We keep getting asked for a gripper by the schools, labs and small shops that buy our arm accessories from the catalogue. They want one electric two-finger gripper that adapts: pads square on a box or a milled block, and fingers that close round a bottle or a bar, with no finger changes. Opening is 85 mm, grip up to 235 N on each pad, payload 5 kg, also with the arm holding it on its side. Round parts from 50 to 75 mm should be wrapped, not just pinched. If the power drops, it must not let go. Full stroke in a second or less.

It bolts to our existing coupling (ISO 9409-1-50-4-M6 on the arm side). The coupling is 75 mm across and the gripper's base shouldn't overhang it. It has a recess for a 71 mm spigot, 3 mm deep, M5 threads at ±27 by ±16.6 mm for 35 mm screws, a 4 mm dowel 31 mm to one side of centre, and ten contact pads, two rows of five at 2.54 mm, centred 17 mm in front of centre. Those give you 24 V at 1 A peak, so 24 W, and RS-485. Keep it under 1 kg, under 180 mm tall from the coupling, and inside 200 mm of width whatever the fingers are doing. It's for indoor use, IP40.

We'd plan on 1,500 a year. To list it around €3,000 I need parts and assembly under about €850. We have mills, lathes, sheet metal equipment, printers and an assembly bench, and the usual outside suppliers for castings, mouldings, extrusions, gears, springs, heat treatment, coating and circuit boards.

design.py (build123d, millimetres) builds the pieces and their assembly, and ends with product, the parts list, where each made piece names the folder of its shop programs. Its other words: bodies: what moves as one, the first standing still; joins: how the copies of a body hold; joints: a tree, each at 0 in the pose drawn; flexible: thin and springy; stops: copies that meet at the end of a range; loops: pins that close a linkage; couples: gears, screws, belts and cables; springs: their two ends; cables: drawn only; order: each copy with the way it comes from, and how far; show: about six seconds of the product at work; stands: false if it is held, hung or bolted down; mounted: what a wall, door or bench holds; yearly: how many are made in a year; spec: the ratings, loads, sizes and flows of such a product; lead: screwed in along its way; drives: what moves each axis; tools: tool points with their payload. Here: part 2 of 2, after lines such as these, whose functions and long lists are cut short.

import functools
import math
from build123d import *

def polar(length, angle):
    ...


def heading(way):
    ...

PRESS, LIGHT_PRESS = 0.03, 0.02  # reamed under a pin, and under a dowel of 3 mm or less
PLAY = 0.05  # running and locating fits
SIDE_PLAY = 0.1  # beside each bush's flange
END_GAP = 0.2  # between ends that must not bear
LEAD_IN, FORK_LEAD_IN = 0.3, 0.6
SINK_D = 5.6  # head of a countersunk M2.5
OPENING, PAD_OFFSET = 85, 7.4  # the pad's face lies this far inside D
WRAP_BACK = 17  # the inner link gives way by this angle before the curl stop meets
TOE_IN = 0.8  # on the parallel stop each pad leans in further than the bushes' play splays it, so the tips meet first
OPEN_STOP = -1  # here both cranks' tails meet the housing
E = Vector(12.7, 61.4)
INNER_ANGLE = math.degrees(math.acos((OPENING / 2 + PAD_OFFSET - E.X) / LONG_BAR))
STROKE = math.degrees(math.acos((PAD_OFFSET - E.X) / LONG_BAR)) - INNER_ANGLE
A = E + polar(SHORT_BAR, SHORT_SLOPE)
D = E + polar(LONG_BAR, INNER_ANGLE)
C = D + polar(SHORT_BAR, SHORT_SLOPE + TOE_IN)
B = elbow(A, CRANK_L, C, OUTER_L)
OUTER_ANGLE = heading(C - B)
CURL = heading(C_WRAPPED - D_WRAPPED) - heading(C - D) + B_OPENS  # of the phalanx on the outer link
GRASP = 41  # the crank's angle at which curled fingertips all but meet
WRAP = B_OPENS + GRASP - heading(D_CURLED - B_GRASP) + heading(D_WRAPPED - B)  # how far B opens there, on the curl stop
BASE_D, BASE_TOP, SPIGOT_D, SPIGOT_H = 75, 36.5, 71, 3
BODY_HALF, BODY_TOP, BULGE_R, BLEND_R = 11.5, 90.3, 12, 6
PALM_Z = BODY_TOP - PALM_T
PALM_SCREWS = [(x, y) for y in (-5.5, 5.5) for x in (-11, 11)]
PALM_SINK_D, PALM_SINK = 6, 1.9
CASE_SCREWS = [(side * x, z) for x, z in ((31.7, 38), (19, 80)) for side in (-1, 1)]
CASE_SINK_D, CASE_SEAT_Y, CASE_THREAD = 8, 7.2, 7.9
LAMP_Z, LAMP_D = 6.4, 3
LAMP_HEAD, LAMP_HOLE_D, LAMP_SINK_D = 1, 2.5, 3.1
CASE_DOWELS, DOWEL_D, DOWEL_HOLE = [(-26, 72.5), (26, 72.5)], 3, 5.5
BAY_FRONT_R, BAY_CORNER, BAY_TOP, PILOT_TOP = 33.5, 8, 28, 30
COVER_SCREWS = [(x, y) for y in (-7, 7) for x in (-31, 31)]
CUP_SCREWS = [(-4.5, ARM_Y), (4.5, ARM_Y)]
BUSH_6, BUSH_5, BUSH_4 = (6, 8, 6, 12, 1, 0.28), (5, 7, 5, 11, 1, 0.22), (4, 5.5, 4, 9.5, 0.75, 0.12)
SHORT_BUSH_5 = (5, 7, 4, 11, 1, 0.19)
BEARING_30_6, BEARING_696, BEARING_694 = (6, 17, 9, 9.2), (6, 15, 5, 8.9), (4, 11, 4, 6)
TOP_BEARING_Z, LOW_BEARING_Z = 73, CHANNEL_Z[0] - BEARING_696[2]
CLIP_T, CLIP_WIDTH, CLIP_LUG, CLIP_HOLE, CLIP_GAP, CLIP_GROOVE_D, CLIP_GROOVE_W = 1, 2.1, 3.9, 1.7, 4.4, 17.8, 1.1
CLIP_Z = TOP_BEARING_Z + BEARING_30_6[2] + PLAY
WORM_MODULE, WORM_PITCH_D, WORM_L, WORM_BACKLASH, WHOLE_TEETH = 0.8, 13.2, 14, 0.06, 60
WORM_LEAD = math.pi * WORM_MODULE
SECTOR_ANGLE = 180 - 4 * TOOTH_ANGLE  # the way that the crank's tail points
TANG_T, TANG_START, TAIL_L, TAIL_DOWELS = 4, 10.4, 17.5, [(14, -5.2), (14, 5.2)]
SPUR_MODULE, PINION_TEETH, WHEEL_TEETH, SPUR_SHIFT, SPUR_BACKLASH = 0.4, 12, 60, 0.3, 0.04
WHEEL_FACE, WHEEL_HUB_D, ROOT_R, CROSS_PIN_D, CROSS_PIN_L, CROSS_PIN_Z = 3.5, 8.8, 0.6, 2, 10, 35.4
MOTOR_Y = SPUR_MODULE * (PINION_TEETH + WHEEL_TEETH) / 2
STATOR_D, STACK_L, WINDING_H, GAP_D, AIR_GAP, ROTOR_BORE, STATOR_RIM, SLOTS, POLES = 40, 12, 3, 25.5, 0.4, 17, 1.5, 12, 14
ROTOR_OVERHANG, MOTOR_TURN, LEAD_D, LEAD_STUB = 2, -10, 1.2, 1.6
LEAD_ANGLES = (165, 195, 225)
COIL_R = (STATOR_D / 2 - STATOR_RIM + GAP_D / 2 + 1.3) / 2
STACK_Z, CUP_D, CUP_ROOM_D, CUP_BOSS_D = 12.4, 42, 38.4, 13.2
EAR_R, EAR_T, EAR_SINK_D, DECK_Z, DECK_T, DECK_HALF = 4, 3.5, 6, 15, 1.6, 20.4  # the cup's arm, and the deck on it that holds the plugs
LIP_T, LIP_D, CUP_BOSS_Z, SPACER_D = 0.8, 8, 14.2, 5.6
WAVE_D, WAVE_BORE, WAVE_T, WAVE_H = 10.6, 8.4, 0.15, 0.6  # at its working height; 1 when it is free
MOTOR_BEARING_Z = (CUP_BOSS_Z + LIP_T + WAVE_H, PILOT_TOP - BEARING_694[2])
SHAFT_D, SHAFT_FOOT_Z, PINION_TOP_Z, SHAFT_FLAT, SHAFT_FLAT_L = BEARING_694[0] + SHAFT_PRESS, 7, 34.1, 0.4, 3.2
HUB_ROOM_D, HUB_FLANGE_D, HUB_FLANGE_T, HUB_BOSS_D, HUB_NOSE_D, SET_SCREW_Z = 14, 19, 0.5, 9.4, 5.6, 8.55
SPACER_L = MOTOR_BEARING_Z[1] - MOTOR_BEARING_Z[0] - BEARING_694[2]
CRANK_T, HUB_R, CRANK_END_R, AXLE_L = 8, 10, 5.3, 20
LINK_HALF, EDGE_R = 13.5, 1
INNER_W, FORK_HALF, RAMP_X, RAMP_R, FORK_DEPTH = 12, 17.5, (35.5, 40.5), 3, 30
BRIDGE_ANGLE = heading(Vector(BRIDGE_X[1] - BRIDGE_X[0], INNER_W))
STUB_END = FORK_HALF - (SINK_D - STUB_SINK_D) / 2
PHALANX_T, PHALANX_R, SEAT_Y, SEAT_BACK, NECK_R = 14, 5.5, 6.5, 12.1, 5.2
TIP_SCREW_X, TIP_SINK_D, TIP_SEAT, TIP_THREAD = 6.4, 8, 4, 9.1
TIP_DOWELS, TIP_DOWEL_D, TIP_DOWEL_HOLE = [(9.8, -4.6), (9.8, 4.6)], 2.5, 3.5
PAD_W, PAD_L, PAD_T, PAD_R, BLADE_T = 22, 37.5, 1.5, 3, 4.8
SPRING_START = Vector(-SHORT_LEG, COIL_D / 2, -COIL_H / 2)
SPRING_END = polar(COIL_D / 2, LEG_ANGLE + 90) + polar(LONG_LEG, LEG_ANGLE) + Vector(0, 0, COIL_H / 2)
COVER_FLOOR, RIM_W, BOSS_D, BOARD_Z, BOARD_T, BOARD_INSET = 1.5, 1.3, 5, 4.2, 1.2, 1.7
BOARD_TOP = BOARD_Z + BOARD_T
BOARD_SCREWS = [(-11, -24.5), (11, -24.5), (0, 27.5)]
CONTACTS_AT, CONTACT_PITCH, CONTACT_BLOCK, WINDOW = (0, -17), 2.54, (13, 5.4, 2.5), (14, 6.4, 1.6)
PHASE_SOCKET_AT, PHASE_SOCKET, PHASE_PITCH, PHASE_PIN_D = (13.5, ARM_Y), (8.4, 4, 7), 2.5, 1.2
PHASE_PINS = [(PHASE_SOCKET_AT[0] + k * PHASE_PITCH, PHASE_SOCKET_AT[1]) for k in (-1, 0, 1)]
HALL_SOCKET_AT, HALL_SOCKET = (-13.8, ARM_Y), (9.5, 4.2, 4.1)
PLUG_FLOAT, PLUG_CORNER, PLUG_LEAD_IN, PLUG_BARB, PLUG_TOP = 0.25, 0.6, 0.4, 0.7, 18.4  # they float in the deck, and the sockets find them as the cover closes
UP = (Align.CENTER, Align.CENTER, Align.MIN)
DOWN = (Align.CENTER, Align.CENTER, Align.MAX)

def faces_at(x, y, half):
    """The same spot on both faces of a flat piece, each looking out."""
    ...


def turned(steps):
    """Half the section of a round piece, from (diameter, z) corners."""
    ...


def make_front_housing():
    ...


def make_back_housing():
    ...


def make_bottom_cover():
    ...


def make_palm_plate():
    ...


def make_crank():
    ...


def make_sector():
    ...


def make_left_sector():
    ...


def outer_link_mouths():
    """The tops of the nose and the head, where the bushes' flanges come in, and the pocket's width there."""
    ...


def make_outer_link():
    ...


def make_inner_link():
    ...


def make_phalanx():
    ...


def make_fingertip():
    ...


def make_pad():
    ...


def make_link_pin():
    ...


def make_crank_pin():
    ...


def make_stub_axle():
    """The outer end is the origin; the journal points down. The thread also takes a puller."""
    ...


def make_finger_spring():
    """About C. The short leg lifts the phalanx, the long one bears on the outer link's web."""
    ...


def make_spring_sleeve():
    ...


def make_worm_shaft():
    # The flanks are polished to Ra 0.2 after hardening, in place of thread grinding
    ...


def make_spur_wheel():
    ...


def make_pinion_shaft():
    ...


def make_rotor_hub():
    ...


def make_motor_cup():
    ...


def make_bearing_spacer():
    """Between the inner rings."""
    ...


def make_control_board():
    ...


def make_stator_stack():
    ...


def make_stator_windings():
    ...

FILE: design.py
def make_stator_leads():
    top = STACK_L + WINDING_H
    with BuildPart() as leads:
        with Locations((0, 0, top)):
            Cylinder(COIL_R + 2, 1.2, align=UP)  # the Hall sensors' board
            Hole(GAP_D / 2 + 0.4)
            Box(STATOR_D, STATOR_D, 9, align=(Align.MAX, Align.CENTER, Align.CENTER), mode=Mode.SUBTRACT)
            with Locations(*[polar(COIL_R, a) for a in LEAD_ANGLES]):
                Cylinder(LEAD_D / 2, LEAD_STUB, align=UP)
            with Locations((COIL_R, 0)), GridLocations(0, 1.4, 1, 5):
                Box(1.2, 1.2, 2.5, align=UP)  # pads of the five sensor leads
        with Locations((0, 0, STACK_L + 0.2)), PolarLocations(GAP_D / 2 + 0.65, 3, -240 / POLES, 3 * 240 / POLES):
            Box(1, 2.8, WINDING_H + 0.6, align=UP)  # Hall sensors
    return leads.part


def make_rotor_magnets():
    outer = GAP_D / 2 - AIR_GAP
    with BuildPart() as rotor:
        with Locations((0, 0, STACK_L / 2)):
            Cylinder(outer, STACK_L + 2 * ROTOR_OVERHANG)
            Hole(ROTOR_BORE / 2)
            with PolarLocations(outer, POLES):
                Box(4.2, 0.5, 2 * STACK_L, mode=Mode.SUBTRACT)  # between the magnets
    return rotor.part


def make_bush(size):
    shaft, outside, length, flange, thick, _ = size
    with BuildPart() as bush:
        Cylinder(outside / 2, length - thick, align=DOWN)
        chamfer(bush.edges().group_by(Axis.Z)[0], LEAD_IN)
        Cylinder(flange / 2, thick, align=UP)
        Hole((shaft + PLAY) / 2)  # E10 once it is pressed in
    return bush.part


def ball_track(size, play, mode):
    """The row of balls as one ring, which holds the two rings of a bearing together."""
    ball_r = (size[1] - size[3]) / 6
    with Locations((0, 0, size[2] / 2)):
        Torus(size[3] / 2 + ball_r / 2, ball_r + play, mode=mode)


def make_inner_ring(size):
    with BuildPart() as ring:
        Cylinder(size[3] / 2, size[2], align=UP)
        Hole(size[0] / 2)
        ball_track(size, 2 * PLAY, Mode.SUBTRACT)
    return ring.part


def make_outer_ring(size):
    with BuildPart() as ring:
        Cylinder(size[1] / 2, size[2], align=UP)
        chamfer(ring.edges().filter_by(GeomType.CIRCLE), 0.15)
        Hole(size[3] / 2 + 0.2)
        ball_track(size, 0, Mode.ADD)
    return ring.part


def make_wave_washer():
    swell = (WAVE_H - WAVE_T) / 2
    rims = [Edge.make_spline([polar(d / 2, a) + Vector(0, 0, swell * (1 + math.cos(math.radians(3 * a)))) for a in range(0, 360, 10)], periodic=True) for d in (WAVE_BORE, WAVE_D)]
    with BuildPart() as washer:
        extrude(Face.make_surface_from_curves(*rims), amount=WAVE_T, dir=(0, 0, 1))
    return washer.part


def make_circlip():
    outer = CLIP_GROOVE_D / 2
    reach = outer - CLIP_LUG + CLIP_HOLE
    turn = math.degrees(math.asin((CLIP_GAP / 2 + CLIP_HOLE) / reach))
    with BuildPart() as clip:
        with BuildSketch() as flat:
            Circle(outer + CLIP_WIDTH)
            with Locations((0, -0.2 * CLIP_WIDTH)):
                Circle(outer - 0.8 * CLIP_WIDTH, mode=Mode.SUBTRACT)  # it thins towards its lugs
            with Locations(Rot(0, 0, turn) * Pos(-CLIP_GAP / 4, -outer)):
                Rectangle(2 * CLIP_HOLE + CLIP_GAP / 2, 2 * CLIP_LUG)
            mirror(about=Plane.YZ)
            Circle(outer, mode=Mode.INTERSECT)
            Rectangle(CLIP_GAP, 2 * outer, align=(Align.CENTER, Align.MAX), mode=Mode.SUBTRACT)
            fillet(flat.vertices(), 0.2 * CLIP_WIDTH)
            with Locations(*[polar(reach, side * turn - 90) for side in (-1, 1)]):
                Circle(CLIP_HOLE / 2, mode=Mode.SUBTRACT)  # for the pliers
        extrude(amount=CLIP_T)
    return clip.part


def make_dowel(d, length):
    with BuildPart() as dowel:
        Cylinder(d / 2, length, align=UP)
        chamfer(dowel.edges().filter_by(GeomType.CIRCLE), d / 10)
    return dowel.part


def make_spring_pin():
    with BuildPart() as pin:
        Cylinder(CROSS_PIN_D / 2, CROSS_PIN_L, align=DOWN)
        chamfer(pin.edges().filter_by(GeomType.CIRCLE), 0.35, 0.15)
        Hole(CROSS_PIN_D / 2 - 0.4)
        with Locations((0, -CROSS_PIN_D / 2)):
            Box(0.18, CROSS_PIN_D, CROSS_PIN_L, align=DOWN, mode=Mode.SUBTRACT)
    return pin.part


def make_screw(size, length, head, key, top, socket):
    """head: (diameter, z) corners from the shank up."""
    with BuildPart() as screw:
        revolve(turned([(0, -length), (0.8 * size, -length), (size, 0.1 * size - length), *head, (0, top)]), Axis.Z)
        with BuildSketch(Plane.XY.offset(top)):
            RegularPolygon(key / 2, 6, major_radius=False)
        extrude(amount=-socket, mode=Mode.SUBTRACT)
    return screw.part


def make_cap_screw(size, length):
    head, key = {2: (3.8, 1.5), 3: (5.5, 2.5), 4: (7, 3)}[size]
    return make_screw(size, length, [(size, 0), (head, 0), (head, 0.9 * size), (0.9 * head, size)], key, size, 0.55 * size)


def make_countersunk_screw():
    return make_screw(2.5, 8, [(2.5, (2.5 - SINK_D) / 2), (SINK_D, 0)], 1.5, 0, 1.1)


def make_button_screw(size, length):
    dome = [(1, 0), (1.9, 0), (1.9, 0.083), (1.73, 0.22), (1.3, 0.43), (0.8, 0.55)]  # in diameters
    return make_screw(size, length, [(size * d, size * z) for d, z in dome], {3: 2, 4: 2.5}[size], 0.55 * size, 0.35 * size)


def make_set_screw():
    return make_screw(2.5, 3, [(2.5, 0)], 1.3, 0, 1.2)


def make_light_guide():
    with BuildPart() as guide:
        Cylinder(LAMP_D / 2, LAMP_HEAD, align=DOWN)
        fillet(guide.edges().group_by(Axis.Z)[-1], LEAD_IN)
        Cylinder(LAMP_HOLE_D / 2 - PLAY, 5, align=DOWN)
        with Locations((0, 0, -1.4), (0, 0, -2.6)):
            Cylinder(LAMP_HOLE_D / 2 + 0.04, 0.8, align=DOWN)  # crush rings
    return guide.part


def make_contact_block():
    """It hangs under the board. The pins are drawn as the coupling's contacts press them in; free, they stand 1 mm longer."""
    with BuildPart() as block:
        with BuildSketch():
            RectangleRounded(*CONTACT_BLOCK[:2], 1.2)
        extrude(amount=-CONTACT_BLOCK[2])
        with GridLocations(CONTACT_PITCH, CONTACT_PITCH, 5, 2):
            Cylinder(0.55, BOARD_Z, align=DOWN)
        fillet(block.edges().group_by(Axis.Z)[0], 0.4)
    return block.part


def make_socket(size, pins=0):
    with BuildPart() as socket:
        Box(*size, align=UP)
        with Locations((0, 0, 1)):
            Box(size[0] - 1.2, size[1] - 1.2, size[2], align=UP, mode=Mode.SUBTRACT)
        chamfer(socket.faces().sort_by(Axis.Z)[-1].inner_wires()[0].edges(), PLUG_LEAD_IN)
        with Locations((size[0] / 4, size[1] / 2, 1)):
            Box(1.4, 2, size[2], align=UP, mode=Mode.SUBTRACT)  # keyway
        if pins:
            with GridLocations(PHASE_PITCH, 0, pins, 1):
                Cylinder(0.55, BOARD_T + 1.2, align=DOWN)
    return socket.part


def make_plug(size):
    """For a panel: it snaps into the deck from the leads' side. Heights are from the board."""
    nose, shoulder, deck, top = 1 + END_GAP, size[2] + END_GAP, DECK_Z - BOARD_TOP, PLUG_TOP - BOARD_TOP
    with BuildPart() as plug:
        with Locations((0, 0, nose)):
            Box(size[0] - 1.2 + LIGHT_PRESS, size[1] - 1.2 + LIGHT_PRESS, shoulder - nose, align=UP)
        chamfer(plug.edges().group_by(Axis.Z)[0], PLUG_LEAD_IN)
        with Locations((size[0] / 4, size[1] / 2 - 0.6, nose + 1)):
            Box(0.9, 1.2, shoulder - nose - 1, align=UP)  # key
        for z, more in ((shoulder, 0), (deck + DECK_T, 2 * PLUG_BARB)):  # body and flange
            with BuildSketch(Plane.XY.offset(z)):
                RectangleRounded(size[0], size[1] + more, PLUG_CORNER)
            extrude(amount=top - z)
        with BuildSketch(Plane.YZ) as barbs:
            Polygon((size[1] / 2, deck - 2.2), (size[1] / 2 + PLUG_BARB, deck - SIDE_PLAY), (size[1] / 2, deck - SIDE_PLAY), align=None)
            mirror(about=Plane.YZ)
        extrude(barbs.sketch, amount=1.5, both=True)
    return plug.part


# Places

SIDES = (Rot(0, 0, 0), Rot(0, 0, 180))  # the right finger, and the left one
ON_AXIS = Pos(0, MOTOR_Y)
STATOR = Pos(0, MOTOR_Y, STACK_Z + STACK_L) * Rot(0, 0, MOTOR_TURN) * Rot(0, 180, 0)


def fingers(pivot, angle=0):
    """A place in the plane of each finger."""
    return [side * Plane.XZ.location * Pos(pivot) * Rot(0, 0, angle) for side in SIDES]


def cheeks(pivot, half, angle=0, inward=False):
    """Both ends of a pivot on each finger, looking out (or in)."""
    return [finger * end * Rot(180 * inward, 0, 0) for finger in fingers(pivot, angle) for end in faces_at(0, 0, half)]


def on_seat(x, across, up):
    """A place over the fingertip's seat, looking up."""
    return [finger * Pos(x, SEAT_Y + up, across) * Rot(-90, 0, 0) for finger in fingers(D, TOE_IN)]


if __name__ == "__main__":
    crank, outer_link, inner_link, phalanx = make_crank(), make_outer_link(), make_inner_link(), make_phalanx()
    fingertip, pad, spring, sleeve = make_fingertip(), make_pad(), make_finger_spring(), make_spring_sleeve()
    link_pin, crank_pin, stub_axle = make_link_pin(), make_crank_pin(), make_stub_axle()
    bush_6, bush_5, short_bush_5, bush_4 = make_bush(BUSH_6), make_bush(BUSH_5), make_bush(SHORT_BUSH_5), make_bush(BUSH_4)
    axle, case_dowel, sector_dowel, tip_dowel = make_dowel(BUSH_6[0], AXLE_L), make_dowel(DOWEL_D, 10), make_dowel(DOWEL_D, CRANK_T), make_dowel(TIP_DOWEL_D, 6)
    case_screw, tip_screw, m3_screw, board_screw = make_cap_screw(4, 14), make_cap_screw(4, 12), make_cap_screw(3, 8), make_cap_screw(2, 5)
    sunk_screw, palm_screw = make_countersunk_screw(), make_button_screw(3, 8)
    motor_inner, motor_outer = make_inner_ring(BEARING_694), make_outer_ring(BEARING_694)
    right_tail, left_tail = fingers(A, SECTOR_ANGLE)
    assembly = Compound(children=[
        Pos() * make_back_housing(),  # Back housing-1
        Pos() * make_front_housing(),  # Front housing-1
        Pos() * make_bottom_cover(),  # Bottom cover-1
        Pos(0, 0, PALM_Z) * make_palm_plate(),  # Palm plate-1
        *[Pos(x, -5, z) * Rot(-90, 0, 0) * case_dowel for x, z in CASE_DOWELS],  # Housing dowel
        *[Pos(x, CASE_SEAT_Y, z) * Rot(-90, 0, 0) * case_screw for x, z in CASE_SCREWS],  # Housing screw
        *[Pos(x, y) * Rot(180, 0, 0) * sunk_screw for x, y in COVER_SCREWS],  # Cover screw
        *[Pos(x, y, BODY_TOP - PALM_SINK) * palm_screw for x, y in PALM_SCREWS],  # Palm screw
        Pos(0, -BASE_D / 2, LAMP_Z) * Rot(90, 0, 0) * make_light_guide(),  # Light guide-1
        *[place * bush_6 for place in cheeks(A, CRANK_T / 2 + SIDE_PLAY + BUSH_6[4], inward=True)],  # Axle bush
        *[place * bush_5 for place in cheeks(E, BODY_HALF)],  # Fork bush
        Pos() * make_worm_shaft(),  # Worm shaft-1
        Pos(0, 0, TOP_BEARING_Z) * make_inner_ring(BEARING_30_6),  # Top bearing inner ring-1
        Pos(0, 0, TOP_BEARING_Z) * make_outer_ring(BEARING_30_6),  # Top bearing outer ring-1
        Pos(0, 0, LOW_BEARING_Z) * make_inner_ring(BEARING_696),  # Low bearing inner ring-1
        Pos(0, 0, LOW_BEARING_Z) * make_outer_ring(BEARING_696),  # Low bearing outer ring-1
        Pos(0, 0, TOP_BEARING_Z + BEARING_30_6[2]) * make_button_screw(4, 6),  # Worm screw-1
        Pos(0, 0, CLIP_Z) * make_circlip(),  # Bearing circlip-1
        Pos() * make_spur_wheel(),  # Spur wheel-1
        Pos(CROSS_PIN_L / 2, 0, CROSS_PIN_Z) * Rot(0, 90, 0) * make_spring_pin(),  # Cross pin-1
        ON_AXIS * make_motor_cup(),  # Motor cup-1
        *[Pos(x, y, BAY_TOP - EAR_T) * Rot(180, 0, 0) * m3_screw for x, y in CUP_SCREWS],  # Cup screw
        *[Pos(0, MOTOR_Y, z) * motor_inner for z in MOTOR_BEARING_Z],  # Motor bearing inner ring
        *[Pos(0, MOTOR_Y, z) * motor_outer for z in MOTOR_BEARING_Z],  # Motor bearing outer ring
        Pos(0, MOTOR_Y, MOTOR_BEARING_Z[1] - SPACER_L) * make_bearing_spacer(),  # Bearing spacer-1
        Pos(0, MOTOR_Y, CUP_BOSS_Z + LIP_T) * make_wave_washer(),  # Wave washer-1
        ON_AXIS * make_pinion_shaft(),  # Pinion shaft-1
        ON_AXIS * make_rotor_hub(),  # Rotor hub-1
        Pos(SHAFT_D / 2 - SHAFT_FLAT + 3, MOTOR_Y, SET_SCREW_Z) * Rot(0, 90, 0) * make_set_screw(),  # Set screw-1
        STATOR * make_stator_stack(),  # Motor stator-1
        STATOR * make_stator_windings(),  # Motor windings-1
        STATOR * make_stator_leads(),  # Motor Hall sensors-1
        STATOR * make_rotor_magnets(),  # Motor rotor-1
        Pos(0, 0, BOARD_Z) * make_control_board(),  # Control board-1
        *[Pos(x, y, BOARD_TOP) * board_screw for x, y in BOARD_SCREWS],  # Board screw
        Pos(*CONTACTS_AT, BOARD_Z) * make_contact_block(),  # Spring pin block-1
        Pos(*PHASE_SOCKET_AT, BOARD_TOP) * make_socket(PHASE_SOCKET, 3),  # Phase socket-1
        Pos(*PHASE_SOCKET_AT, BOARD_TOP) * make_plug(PHASE_SOCKET),  # Phase plug-1
        Pos(*HALL_SOCKET_AT, BOARD_TOP) * make_socket(HALL_SOCKET),  # Hall socket-1
        Pos(*HALL_SOCKET_AT, BOARD_TOP) * make_plug(HALL_SOCKET),  # Hall plug-1
        *[place * crank for place in fingers(A)],  # Crank
        right_tail * make_sector(),  # Sector-1
        left_tail * make_left_sector(),  # Left sector-1
        *[place * Pos(x, y, -CRANK_T / 2) * sector_dowel for place in (right_tail, left_tail) for x, y in TAIL_DOWELS],  # Sector dowel
        *[place * Pos(0, 0, -AXLE_L / 2) * axle for place in fingers(A)],  # Crank axle
        *[place * bush_4 for place in cheeks(B, CRANK_T / 2)],  # Crank bush
        *[place * outer_link for place in fingers(B, OUTER_ANGLE)],  # Outer link
        *[place * crank_pin for place in fingers(B)],  # Crank pin
        *[place * sunk_screw for place in cheeks(B, LINK_HALF)],  # Crank pin screw
        *[place * inner_link for place in fingers(E, INNER_ANGLE)],  # Inner link
        *[place * stub_axle for place in cheeks(E, STUB_END)],  # Stub axle
        *[place * sunk_screw for place in cheeks(E, FORK_HALF)],  # Fork screw
        *[place * phalanx for place in fingers(D, TOE_IN)],  # Phalanx
        *[place * link_pin for pivot in (C, D) for place in fingers(pivot)],  # Link pin
        *[place * short_bush_5 for pivot in (C, D) for place in cheeks(pivot, PHALANX_T / 2)],  # Phalanx bush
        *[place * spring for place in fingers(C, TOE_IN)],  # Finger spring
        *[place * sleeve for place in fingers(C)],  # Spring sleeve
        *[place * fingertip for place in fingers(D, TOE_IN)],  # Fingertip
        *[place * pad for place in fingers(D, TOE_IN)],  # Pad
        *[place * tip_screw for place in on_seat(TIP_SCREW_X, 0, TIP_SEAT)],  # Tip screw
        *[place * tip_dowel for x, across in TIP_DOWELS for place in on_seat(x, across, -3)],  # Tip dowel
    ])


def copies(name, *numbers):
    return [f"{name}-{n}" for n in numbers]


def spot(pivot, side):
    return [side * pivot.X, 0, pivot.Y]


def put(names, way, travel):
    return {"put": names.split(", ") if isinstance(names, str) else names, "from": list(way), "travel": travel}


def bought_bush(size):
    return {"bought": "flanged plain bush {} x {} x {}, flange {}, plastic".format(*size), "material": "filled pa6 with solid lubricant", "finish": "dark grey plastic", "grams": size[5]}


def made(name, material, finish):
    return {name: {"folder": name.lower().replace(" ", "_"), "material": material, "finish": finish}}


ALUMINIUM, STRONG_ALUMINIUM = "aluminium 6061-T6", "aluminium 7075-T6"
STAINLESS, PIN_STEEL, GEAR_STEEL, BRONZE = "stainless steel 303", "stainless steel 420", "case-hardening steel 16MnCr5", "phosphor bronze"
BLACK, BRIGHT = "black anodised", "aluminium"
MOTOR = "frameless torque motor 40 x 12, bore 17, 0.15 N m, peak 0.42 N m, 0.043 N m/A, Hall sensors, leads with plugs"
THRUST_BEARING = "double-row angular contact ball bearing 30/6-2Z, 6 x 17 x 9, static rating 1.4 kN"
MOTOR_BEARING = "deep-groove ball bearing 694-2Z, 4 x 11 x 4, static rating 0.35 kN"
SECTORS = {1: "Sector-1", 2: "Left sector-1"}
FRONT, BACK, ABOVE, BELOW = (0, -1, 0), (0, 1, 0), (0, 0, 1), (0, 0, -1)
HANDS = (("right", 1, 1), ("left", 2, -1))  # name, number of its copies, side


def finger_bodies(hand, n, side):
    pair = (2 * n - 1, 2 * n)
    return {f"{hand} crank": [f"Crank-{n}", SECTORS[n], f"Crank axle-{n}", *copies("Sector dowel", *pair), *copies("Crank bush", *pair)],
            f"{hand} outer link": [f"Outer link-{n}", f"Crank pin-{n}", f"Link pin-{n}", f"Spring sleeve-{n}", f"Finger spring-{n}", *copies("Crank pin screw", *pair)],
            f"{hand} inner link": [f"Inner link-{n}", f"Link pin-{n + 2}", *copies("Stub axle", *pair), *copies("Fork screw", *pair)],
            f"{hand} phalanx": [f"Phalanx-{n}", f"Fingertip-{n}", f"Pad-{n}", f"Tip screw-{n}", *copies("Tip dowel", n, n + 2), *copies("Phalanx bush", *pair, *[k + 4 for k in pair])]}


def finger_joins(hand, n, side):
    pair = (2 * n - 1, 2 * n)
    halves = ("Front housing-1", "Back housing-1")[::side]
    pressed = {f"Crank-{n}": [f"Crank axle-{n}", *copies("Sector dowel", *pair), *copies("Crank bush", *pair)], SECTORS[n]: copies("Sector dowel", *pair),
               f"Outer link-{n}": [f"Link pin-{n}"], f"Inner link-{n}": [f"Link pin-{n + 2}", *copies("Stub axle", *pair)],
               f"Phalanx-{n}": [*copies("Tip dowel", n, n + 2), *copies("Phalanx bush", *pair, *[k + 4 for k in pair])],
               **{half: [f"Axle bush-{k}", f"Fork bush-{k}"] for half, k in zip(halves, pair)}}
    return [[piece, seat, "press"] for seat, pieces in pressed.items() for piece in pieces] + [[f"Pad-{n}", f"Fingertip-{n}", "overmould"]]


def finger_joints(hand, n, side):
    hinge = lambda name, on, moves, pivot, reach: {"name": f"{hand} {name}", "type": "hinge", "on": on, "moves": f"{hand} {moves}", "at": spot(pivot, side), "axis": [0, -side, 0], "range": reach}
    # Nothing has to move before the crank: the springs keep both parallel stops shut
    # The work opens the wrap and the spring shuts it. It can at any crank angle: by 15 degrees with the jaws open, by 39 at the stroke's end
    return [{**hinge("crank", "frame", "crank", A, [OPEN_STOP, STROKE]), "after": {"right wrap": 0, "left wrap": 0}},
            {**hinge("wrap", f"{hand} crank", "outer link", B, [-WRAP, 0]), "after": {"right crank": GRASP}, "holds_by": "load"},
            hinge("curl", f"{hand} outer link", "phalanx", C, [-STROKE, CURL]),
            hinge("fork", "frame", "inner link", E, [-WRAP_BACK, STROKE])]


def crank_steps(hand, n, side):
    near, far = (0, -side, 0), (0, side, 0)
    tail = polar(1, SECTOR_ANGLE)
    return {"group": f"{hand} crank", "steps": [
        {"put": [f"Crank-{n}"]}, put(SECTORS[n], (side * tail.X, 0, tail.Y), 12), put(copies("Sector dowel", 2 * n - 1, 2 * n), near, 10),
        put(f"Crank axle-{n}", near, 16), put(f"Crank bush-{2 * n - 1}", near, 6), put(f"Crank bush-{2 * n}", far, 6)]}


def finger_steps(hand, n, side):
    """One rigid piece goes on at a time, and each pin goes in from outside after it."""
    near, far, out = (0, -side, 0), (0, side, 0), (side, 0, 0)
    way = lambda angle: (side * math.cos(math.radians(angle)), 0, math.sin(math.radians(angle)))
    return [
        {"put": [f"Inner link-{n}"], "path": [[14 * k for k in way(INNER_ANGLE - 90)], [0, 0, 50]]}, put(f"Stub axle-{2 * n - 1}", near, 12), put(f"Stub axle-{2 * n}", far, 12),
        {"group": f"{hand} phalanx", "steps": [
            {"put": [f"Phalanx-{n}"]}, put(copies("Phalanx bush", 2 * n - 1, 2 * n + 3), near, 8), put(copies("Phalanx bush", 2 * n, 2 * n + 4), far, 8),
            put(copies("Tip dowel", n, n + 2), ABOVE, 6),
            {"group": f"{hand} spring", "steps": [{"put": [f"Finger spring-{n}"]}, put(f"Spring sleeve-{n}", near, 10)]}, put(f"@{hand} spring", out, 18)]},
        put(f"@{hand} phalanx", way(INNER_ANGLE + BRIDGE_ANGLE), 25), put(f"Link pin-{n + 2}", near, 30),
        put(f"Outer link-{n}", way(OUTER_ANGLE + heading(Vector(outer_link_mouths()[0][:2])) - 180), 26), put(f"Crank pin-{n}", near, 28), put(f"Link pin-{n}", near, 30),
        put([f"Crank pin screw-{2 * n - 1}", f"Fork screw-{2 * n - 1}"], near, 10), put([f"Crank pin screw-{2 * n}", f"Fork screw-{2 * n}"], far, 10),
        {"group": f"{hand} tip", "steps": [{"put": [f"Fingertip-{n}"]}, put(f"Pad-{n}", way(180 + TOE_IN), 5)]},
        put(f"@{hand} tip", way(90 + TOE_IN), 10), put(f"Tip screw-{n}", way(90 + TOE_IN), 24)]


def lead(start, end, rise, d, finish):
    """From under the stator forward, then up and over into the top of its plug."""
    x, y, z = end
    return {"d": d, "finish": finish, "through": [["frame", list(start), [0, -1, 0]], ["frame", [x, y + 12, start[2]], [0, -1, 0]],
                                                  ["frame", [x, y + 8, start[2] + 4], [0, 0, 1]], ["frame", [x, y + 8, z + rise], [0, 0, 1]],
                                                  ["frame", [x, y + 4, z + rise + 4], [0, -1, 0]], ["frame", [x, y, z + rise], [0, 0, -1]], ["frame", [x, y, z], [0, 0, -1]]]}


def on_stator(point, z):
    return tuple((STATOR * Pos(point.X, point.Y, z)).position)


product = {
    "name": "Two-finger adaptive gripper, 85 mm",
    "yearly": 1500,
    "pieces": {
        **made("Back housing", ALUMINIUM, BLACK), **made("Front housing", ALUMINIUM, BLACK), **made("Bottom cover", ALUMINIUM, BLACK),
        **made("Palm plate", ALUMINIUM, BRIGHT), **made("Crank", STRONG_ALUMINIUM, BRIGHT), **made("Sector", BRONZE, "bronze"), **made("Left sector", BRONZE, "bronze"),
        **made("Outer link", STRONG_ALUMINIUM, BLACK), **made("Inner link", ALUMINIUM, BLACK), **made("Phalanx", STRONG_ALUMINIUM, BLACK),
        **made("Fingertip", ALUMINIUM, BRIGHT), **made("Pad", "silicone", "black rubber"),
        **made("Link pin", PIN_STEEL, "stainless steel"), **made("Crank pin", PIN_STEEL, "stainless steel"), **made("Stub axle", PIN_STEEL, "stainless steel"),
        **made("Finger spring", "stainless spring steel 301", "stainless steel"), **made("Spring sleeve", "acetal (POM)", "black plastic"),
        **made("Worm shaft", GEAR_STEEL, "steel"), **made("Spur wheel", GEAR_STEEL, "steel"), **made("Pinion shaft", GEAR_STEEL, "steel"),
        **made("Rotor hub", STAINLESS, "stainless steel"), **made("Motor cup", ALUMINIUM, BRIGHT), **made("Bearing spacer", ALUMINIUM, BRIGHT),
        **made("Control board", "FR4", "green"),
        "Motor stator": {"bought": MOTOR, "material": "laminated silicon steel, with the copper in its slots", "finish": "steel", "grams": 54.0},
        "Motor windings": {"bought": MOTOR, "material": "copper, potted", "finish": "copper", "grams": 23.0},
        "Motor rotor": {"bought": MOTOR, "material": "steel ring with neodymium magnets", "finish": "nickel", "grams": 29.9},
        "Motor Hall sensors": {"bought": MOTOR, "material": "copper wire in ptfe, glass-epoxy board", "finish": "green", "grams": 1.5},
        **{f"Low bearing {ring} ring": {"bought": "BEARING 696"} for ring in ("inner", "outer")},
        **{f"Motor bearing {ring} ring": {"bought": MOTOR_BEARING, "material": "bearing steel", "finish": "steel", "grams": grams} for ring, grams in (("inner", 0.45), ("outer", 1.25))},
        **{f"Top bearing {ring} ring": {"bought": THRUST_BEARING, "material": "bearing steel", "finish": "steel", "grams": grams} for ring, grams in (("inner", 2.7), ("outer", 7.3))},
        "Bearing circlip": {"bought": "bore circlip DIN 472 17 x 1, groove 17.8 x 1.1", "material": "spring steel", "finish": "blackened spring steel", "grams": 0.68, "flexible": True},
        "Wave washer": {"bought": "wave spring washer for bearing 694, 10.6 x 8.4 x 0.15, 12 N", "material": "spring steel", "finish": "bright steel", "grams": 0.04, "flexible": True},

        "Axle bush": bought_bush(BUSH_6), "Fork bush": bought_bush(BUSH_5), "Phalanx bush": bought_bush(SHORT_BUSH_5), "Crank bush": bought_bush(BUSH_4),
        "Crank axle": {"bought": "ISO2338 6x20"}, "Housing dowel": {"bought": "ISO2338 3x10"}, "Sector dowel": {"bought": "ISO2338 3x8"}, "Tip dowel": {"bought": "ISO2338 2.5x6"},
        "Cross pin": {"bought": "slotted spring pin ISO 8752 2 x 10, heavy duty, 2.82 kN", "material": "spring steel", "finish": "blackened steel", "grams": 0.15},
        **{name: {"bought": screw, "finish": "stainless steel"} for name, screw in (
            ("Housing screw", "ISO4762 M4x14"), ("Tip screw", "ISO4762 M4x12"), ("Worm screw", "ISO7380 M4x6"), ("Cup screw", "ISO4762 M3x8"), ("Board screw", "ISO4762 M2x5"),
            ("Cover screw", "ISO10642 M2.5x8"), ("Crank pin screw", "ISO10642 M2.5x8"), ("Fork screw", "ISO10642 M2.5x8"), ("Palm screw", "ISO7380 M3x8"), ("Set screw", "ISO4026 M2.5x3"))},
        "Light guide": {"bought": "press-in light pipe 2.5 x 5, head 3, with crush rings", "material": "PC", "finish": "#7fc4ff plastic", "grams": 0.04},
        "Spring pin block": {"bought": "spring contact block 2 x 5, pitch 2.54, 2 A a pin, gold-plated", "material": "brass pins in nylon", "finish": "gold", "grams": 0.6},
        "Phase socket": {"bought": "blind-mate board socket, 3 poles, pitch 2.5, 8 A, keyed", "material": "PA6", "finish": "black plastic", "grams": 0.6},
        "Phase plug": {"bought": "blind-mate crimp plug for a 1.6 panel, snap-in, 3 poles, pitch 2.5, 8 A, keyed", "material": "PA6", "finish": "black plastic", "grams": 0.6},
        "Hall socket": {"bought": "blind-mate board socket, 5 poles, pitch 1.25, 1 A, keyed", "material": "PA6", "finish": "white plastic", "grams": 0.2},
        "Hall plug": {"bought": "blind-mate crimp plug for a 1.6 panel, snap-in, 5 poles, pitch 1.25, 1 A, keyed", "material": "PA6", "finish": "white plastic", "grams": 0.5},
    },
    "bodies": {
        "frame": [],
        "worm": ["Worm shaft-1", "Top bearing inner ring-1", "Low bearing inner ring-1", "Worm screw-1", "Spur wheel-1", "Cross pin-1"],
        "rotor": ["Pinion shaft-1", "Rotor hub-1", "Set screw-1", "Motor rotor-1", "Bearing spacer-1", *copies("Motor bearing inner ring", 1, 2)],
        **finger_bodies(*HANDS[0]), **finger_bodies(*HANDS[1]),
    },
    "joins": [
        *[join for hand in HANDS for join in finger_joins(*hand)],
        *[[dowel, "Back housing-1", "press"] for dowel in copies("Housing dowel", 1, 2)],
        *[[ring, "Pinion shaft-1", "press"] for ring in copies("Motor bearing inner ring", 1, 2)],
        ["Low bearing inner ring-1", "Worm shaft-1", "press"], ["Top bearing inner ring-1", "Worm shaft-1", "press"],
        ["Cross pin-1", "Spur wheel-1", "press"], ["Cross pin-1", "Worm shaft-1", "press"],
        ["Motor stator-1", "Motor cup-1", "glue"], ["Motor rotor-1", "Rotor hub-1", "glue"], ["Light guide-1", "Front housing-1", "press"],
        *[[part, "Control board-1", "solder"] for part in ("Spring pin block-1", "Phase socket-1", "Hall socket-1")],
        *[join for name in ("Phase", "Hall") for join in ([f"{name} plug-1", "Motor cup-1", "snap"], [f"{name} plug-1", f"{name} socket-1", "press"])],
    ],
    "joints": [
        *[joint for hand in HANDS for joint in finger_joints(*hand)],
        {"name": "worm", "type": "hinge", "on": "frame", "moves": "worm", "at": [0, 0, A.Y], "axis": [0, 0, 1]},
        {"name": "rotor", "type": "hinge", "on": "frame", "moves": "rotor", "at": [0, MOTOR_Y, STACK_Z], "axis": [0, 0, 1]},
    ],
    "loops": [{"between": [f"{hand} phalanx", f"{hand} inner link"], "at": spot(D, side), "axis": [0, 1, 0]} for hand, n, side in HANDS],
    "stops": [stop for hand, n, side in HANDS for stop in (
        {"joint": f"{hand} crank", "at": OPEN_STOP, "between": [f"Crank-{n}", "Back housing-1"]},
        {"joint": f"{hand} wrap", "at": 0, "between": [f"Outer link-{n}", f"Crank-{n}"]},
        {"joint": f"{hand} curl", "at": CURL, "between": [f"Phalanx-{n}", f"Outer link-{n}"]})],
    "couples": [
        {"follows": "worm", "drive": "right crank", "ratio": WHOLE_TEETH, "between": ["Worm shaft-1", SECTORS[1]]},
        {"follows": "left crank", "drive": "worm", "ratio": 1 / WHOLE_TEETH, "between": [SECTORS[2], "Worm shaft-1"]},
        {"follows": "rotor", "drive": "worm", "ratio": -WHEEL_TEETH / PINION_TEETH, "between": ["Pinion shaft-1", "Spur wheel-1"]},
    ],
    "springs": [{"copy": f"Finger spring-{n}", "from": [f"{hand} phalanx", list((place * Pos(SPRING_START)).position)], "to": [f"{hand} outer link", list((place * Pos(SPRING_END)).position)]}
                for (hand, n, side), place in zip(HANDS, fingers(C, TOE_IN))],
    # 0.15 N m all day and 0.32 N m at 7.5 A, through 300 to 1 at 31% (friction 0.12), for both cranks together. The bushes take 7%, which leaves 240 N a pad.
    # Each gripper's current limit is set to 235 N on a load cell; then the worm holds the grip without power.
    # The fingers travel on 1 A at most. When the Hall sensors show the rotor slowing, the bridge brakes it, and only then does the current rise to the set grip.
    # Zero is found on the open stops at 2 A, and the count is saved when the supply falls.
    "drives": [{"joint": "right crank", "by": ["Motor stator-1", "Motor rotor-1"], "rated": 14, "peak": 29, "speed": 100, "brake": False}],
    "tools": [{"on": "Pad-1", "at": [OPENING / 2, 0, D.Y + SEAT_Y + PAD_L / 2], "payload_kg": 5}],  # all of it on one pad, as when the gripper lies on its side
    # Rails: 24 V, 1 A peak, from the arm's coupling through the spring pins and the board's fuse; 3.3 V, 0.1 A, from the board's step-down converter.
    # Motor: the board's three-phase bridge (8 A peak, limited to 7.5 A), through the phase plug and three leads. A chopper burns what the motor gives back, above 28 V.
    # Hall sensors: 3.3 V and three inputs of the microcontroller, through the Hall plug and the flat cable. RS-485: spring pins to the transceiver.
    # There is no brake and no stop input: the arm's stop circuit cuts the 24 V.
    # The leads are cut to length and run from the stator to the plugs in its cup, away from the rotor; none goes to the cover
    "cables": [
        *[lead(on_stator(polar(COIL_R, angle), STACK_L + WINDING_H + 1), (x, y, PLUG_TOP), 1, LEAD_D, f"{colour} plastic")
          for angle, (x, y), colour in zip(LEAD_ANGLES, reversed(PHASE_PINS), ("red", "yellow", "blue"))],
        lead(on_stator(Vector(COIL_R, 0), STACK_L + WINDING_H + 2), (*HALL_SOCKET_AT, PLUG_TOP), 1, 0.8, "grey plastic"),
    ],
    # Every screw goes in with medium threadlocker, and all teeth are greased before they go in.
    # The worm is screwed up between the sectors while both cranks lie on their open stops, which times them.
    "order": [
        {"put": ["Back housing-1"]},
        put([*copies("Axle bush", 2, 3), *copies("Housing dowel", 1, 2)], FRONT, 14), put(copies("Fork bush", 2, 3), BACK, 8),
        crank_steps(*HANDS[0]), put("@right crank", FRONT, 25), crank_steps(*HANDS[1]), put("@left crank", FRONT, 25),
        {"group": "front half", "steps": [
            {"put": ["Front housing-1"]}, put(copies("Axle bush", 1, 4), BACK, 14), put([*copies("Fork bush", 1, 4), "Light guide-1"], FRONT, 8)]},
        put("@front half", FRONT, 20), put(copies("Housing screw", 1, 2, 3, 4), BACK, 30),
        {"group": "worm", "steps": [
            {"put": ["Worm shaft-1"]},
            put("Low bearing inner ring-1, Low bearing outer ring-1", BELOW, 15), put("Spur wheel-1", BELOW, 10), put("Cross pin-1", (1, 0, 0), 18)]},
        {"put": ["@worm"], "path": [[0, 0, -8 * WORM_LEAD], [0, 0, -62]], "lead": WORM_LEAD, "at": [0, 0, A.Y]},
        put("Top bearing inner ring-1, Top bearing outer ring-1", ABOVE, 16), put("Worm screw-1", ABOVE, 14), put("Bearing circlip-1", ABOVE, 8),
        {"group": "motor", "steps": [
            {"put": ["Motor cup-1"]}, put("Wave washer-1", ABOVE, 18),
            {"group": "spindle", "steps": [
                {"put": ["Pinion shaft-1"]}, put("Motor bearing inner ring-2, Motor bearing outer ring-2", BELOW, 25), put("Bearing spacer-1", BELOW, 21),
                put("Motor bearing inner ring-1, Motor bearing outer ring-1", BELOW, 15)]},
            put("@spindle", ABOVE, 25),
            {"group": "rotor", "steps": [{"put": ["Rotor hub-1"]}, put("Motor rotor-1", ABOVE, 18)]}, put("@rotor", BELOW, 22), put("Set screw-1", (1, 0, 0), 6),
            put("Motor stator-1, Motor windings-1, Motor Hall sensors-1", BELOW, 24), put("Phase plug-1, Hall plug-1", ABOVE, 14)]},
        put("@motor", BELOW, 34), put(copies("Cup screw", 1, 2), BELOW, 32),
        {"group": "cover", "steps": [
            {"put": ["Bottom cover-1"]},
            {"group": "board", "steps": [{"put": ["Control board-1"]}, put("Spring pin block-1", BELOW, 5), put("Phase socket-1, Hall socket-1", ABOVE, 5)]},
            put("@board", ABOVE, 8), put(copies("Board screw", 1, 2, 3), ABOVE, 8)]},
        put("@cover", BELOW, 20), put(copies("Cover screw", 1, 2, 3, 4), BELOW, 10),
        put("Palm plate-1", ABOVE, 8), put(copies("Palm screw", 1, 2, 3, 4), ABOVE, 12),
        *finger_steps(*HANDS[0]), *finger_steps(*HANDS[1]),
    ],
    "show": [
        {"move": {"right crank": STROKE - TOE_IN / 2, "right wrap": 0, "left wrap": 0}, "seconds": 1.5},
        {"move": {"right crank": 22, "right wrap": 0, "left wrap": 0}, "seconds": 1},
        {"move": {"right crank": 40, "right wrap": -24, "left wrap": -24}, "seconds": 1.2},
        {"move": {"right crank": 22, "right wrap": 0, "left wrap": 0}, "seconds": 1},
        {"move": {"right crank": 0, "right wrap": 0, "left wrap": 0}, "seconds": 1.2},
    ],
    "spec": {"grams": 900, "size": [151, 75, 149], "volts": 24, "watts": 24, "ip": 40,
             "loads": [{"on": f"Pad-{n}", "newtons": 235, "way": [side, 0, 0]} for hand, n, side in HANDS]},
    "stands": False,
    "mounted": ["Bottom cover-1"],  # it lies on the arm's coupling, whose four M5 screws clamp both housing halves through it
}
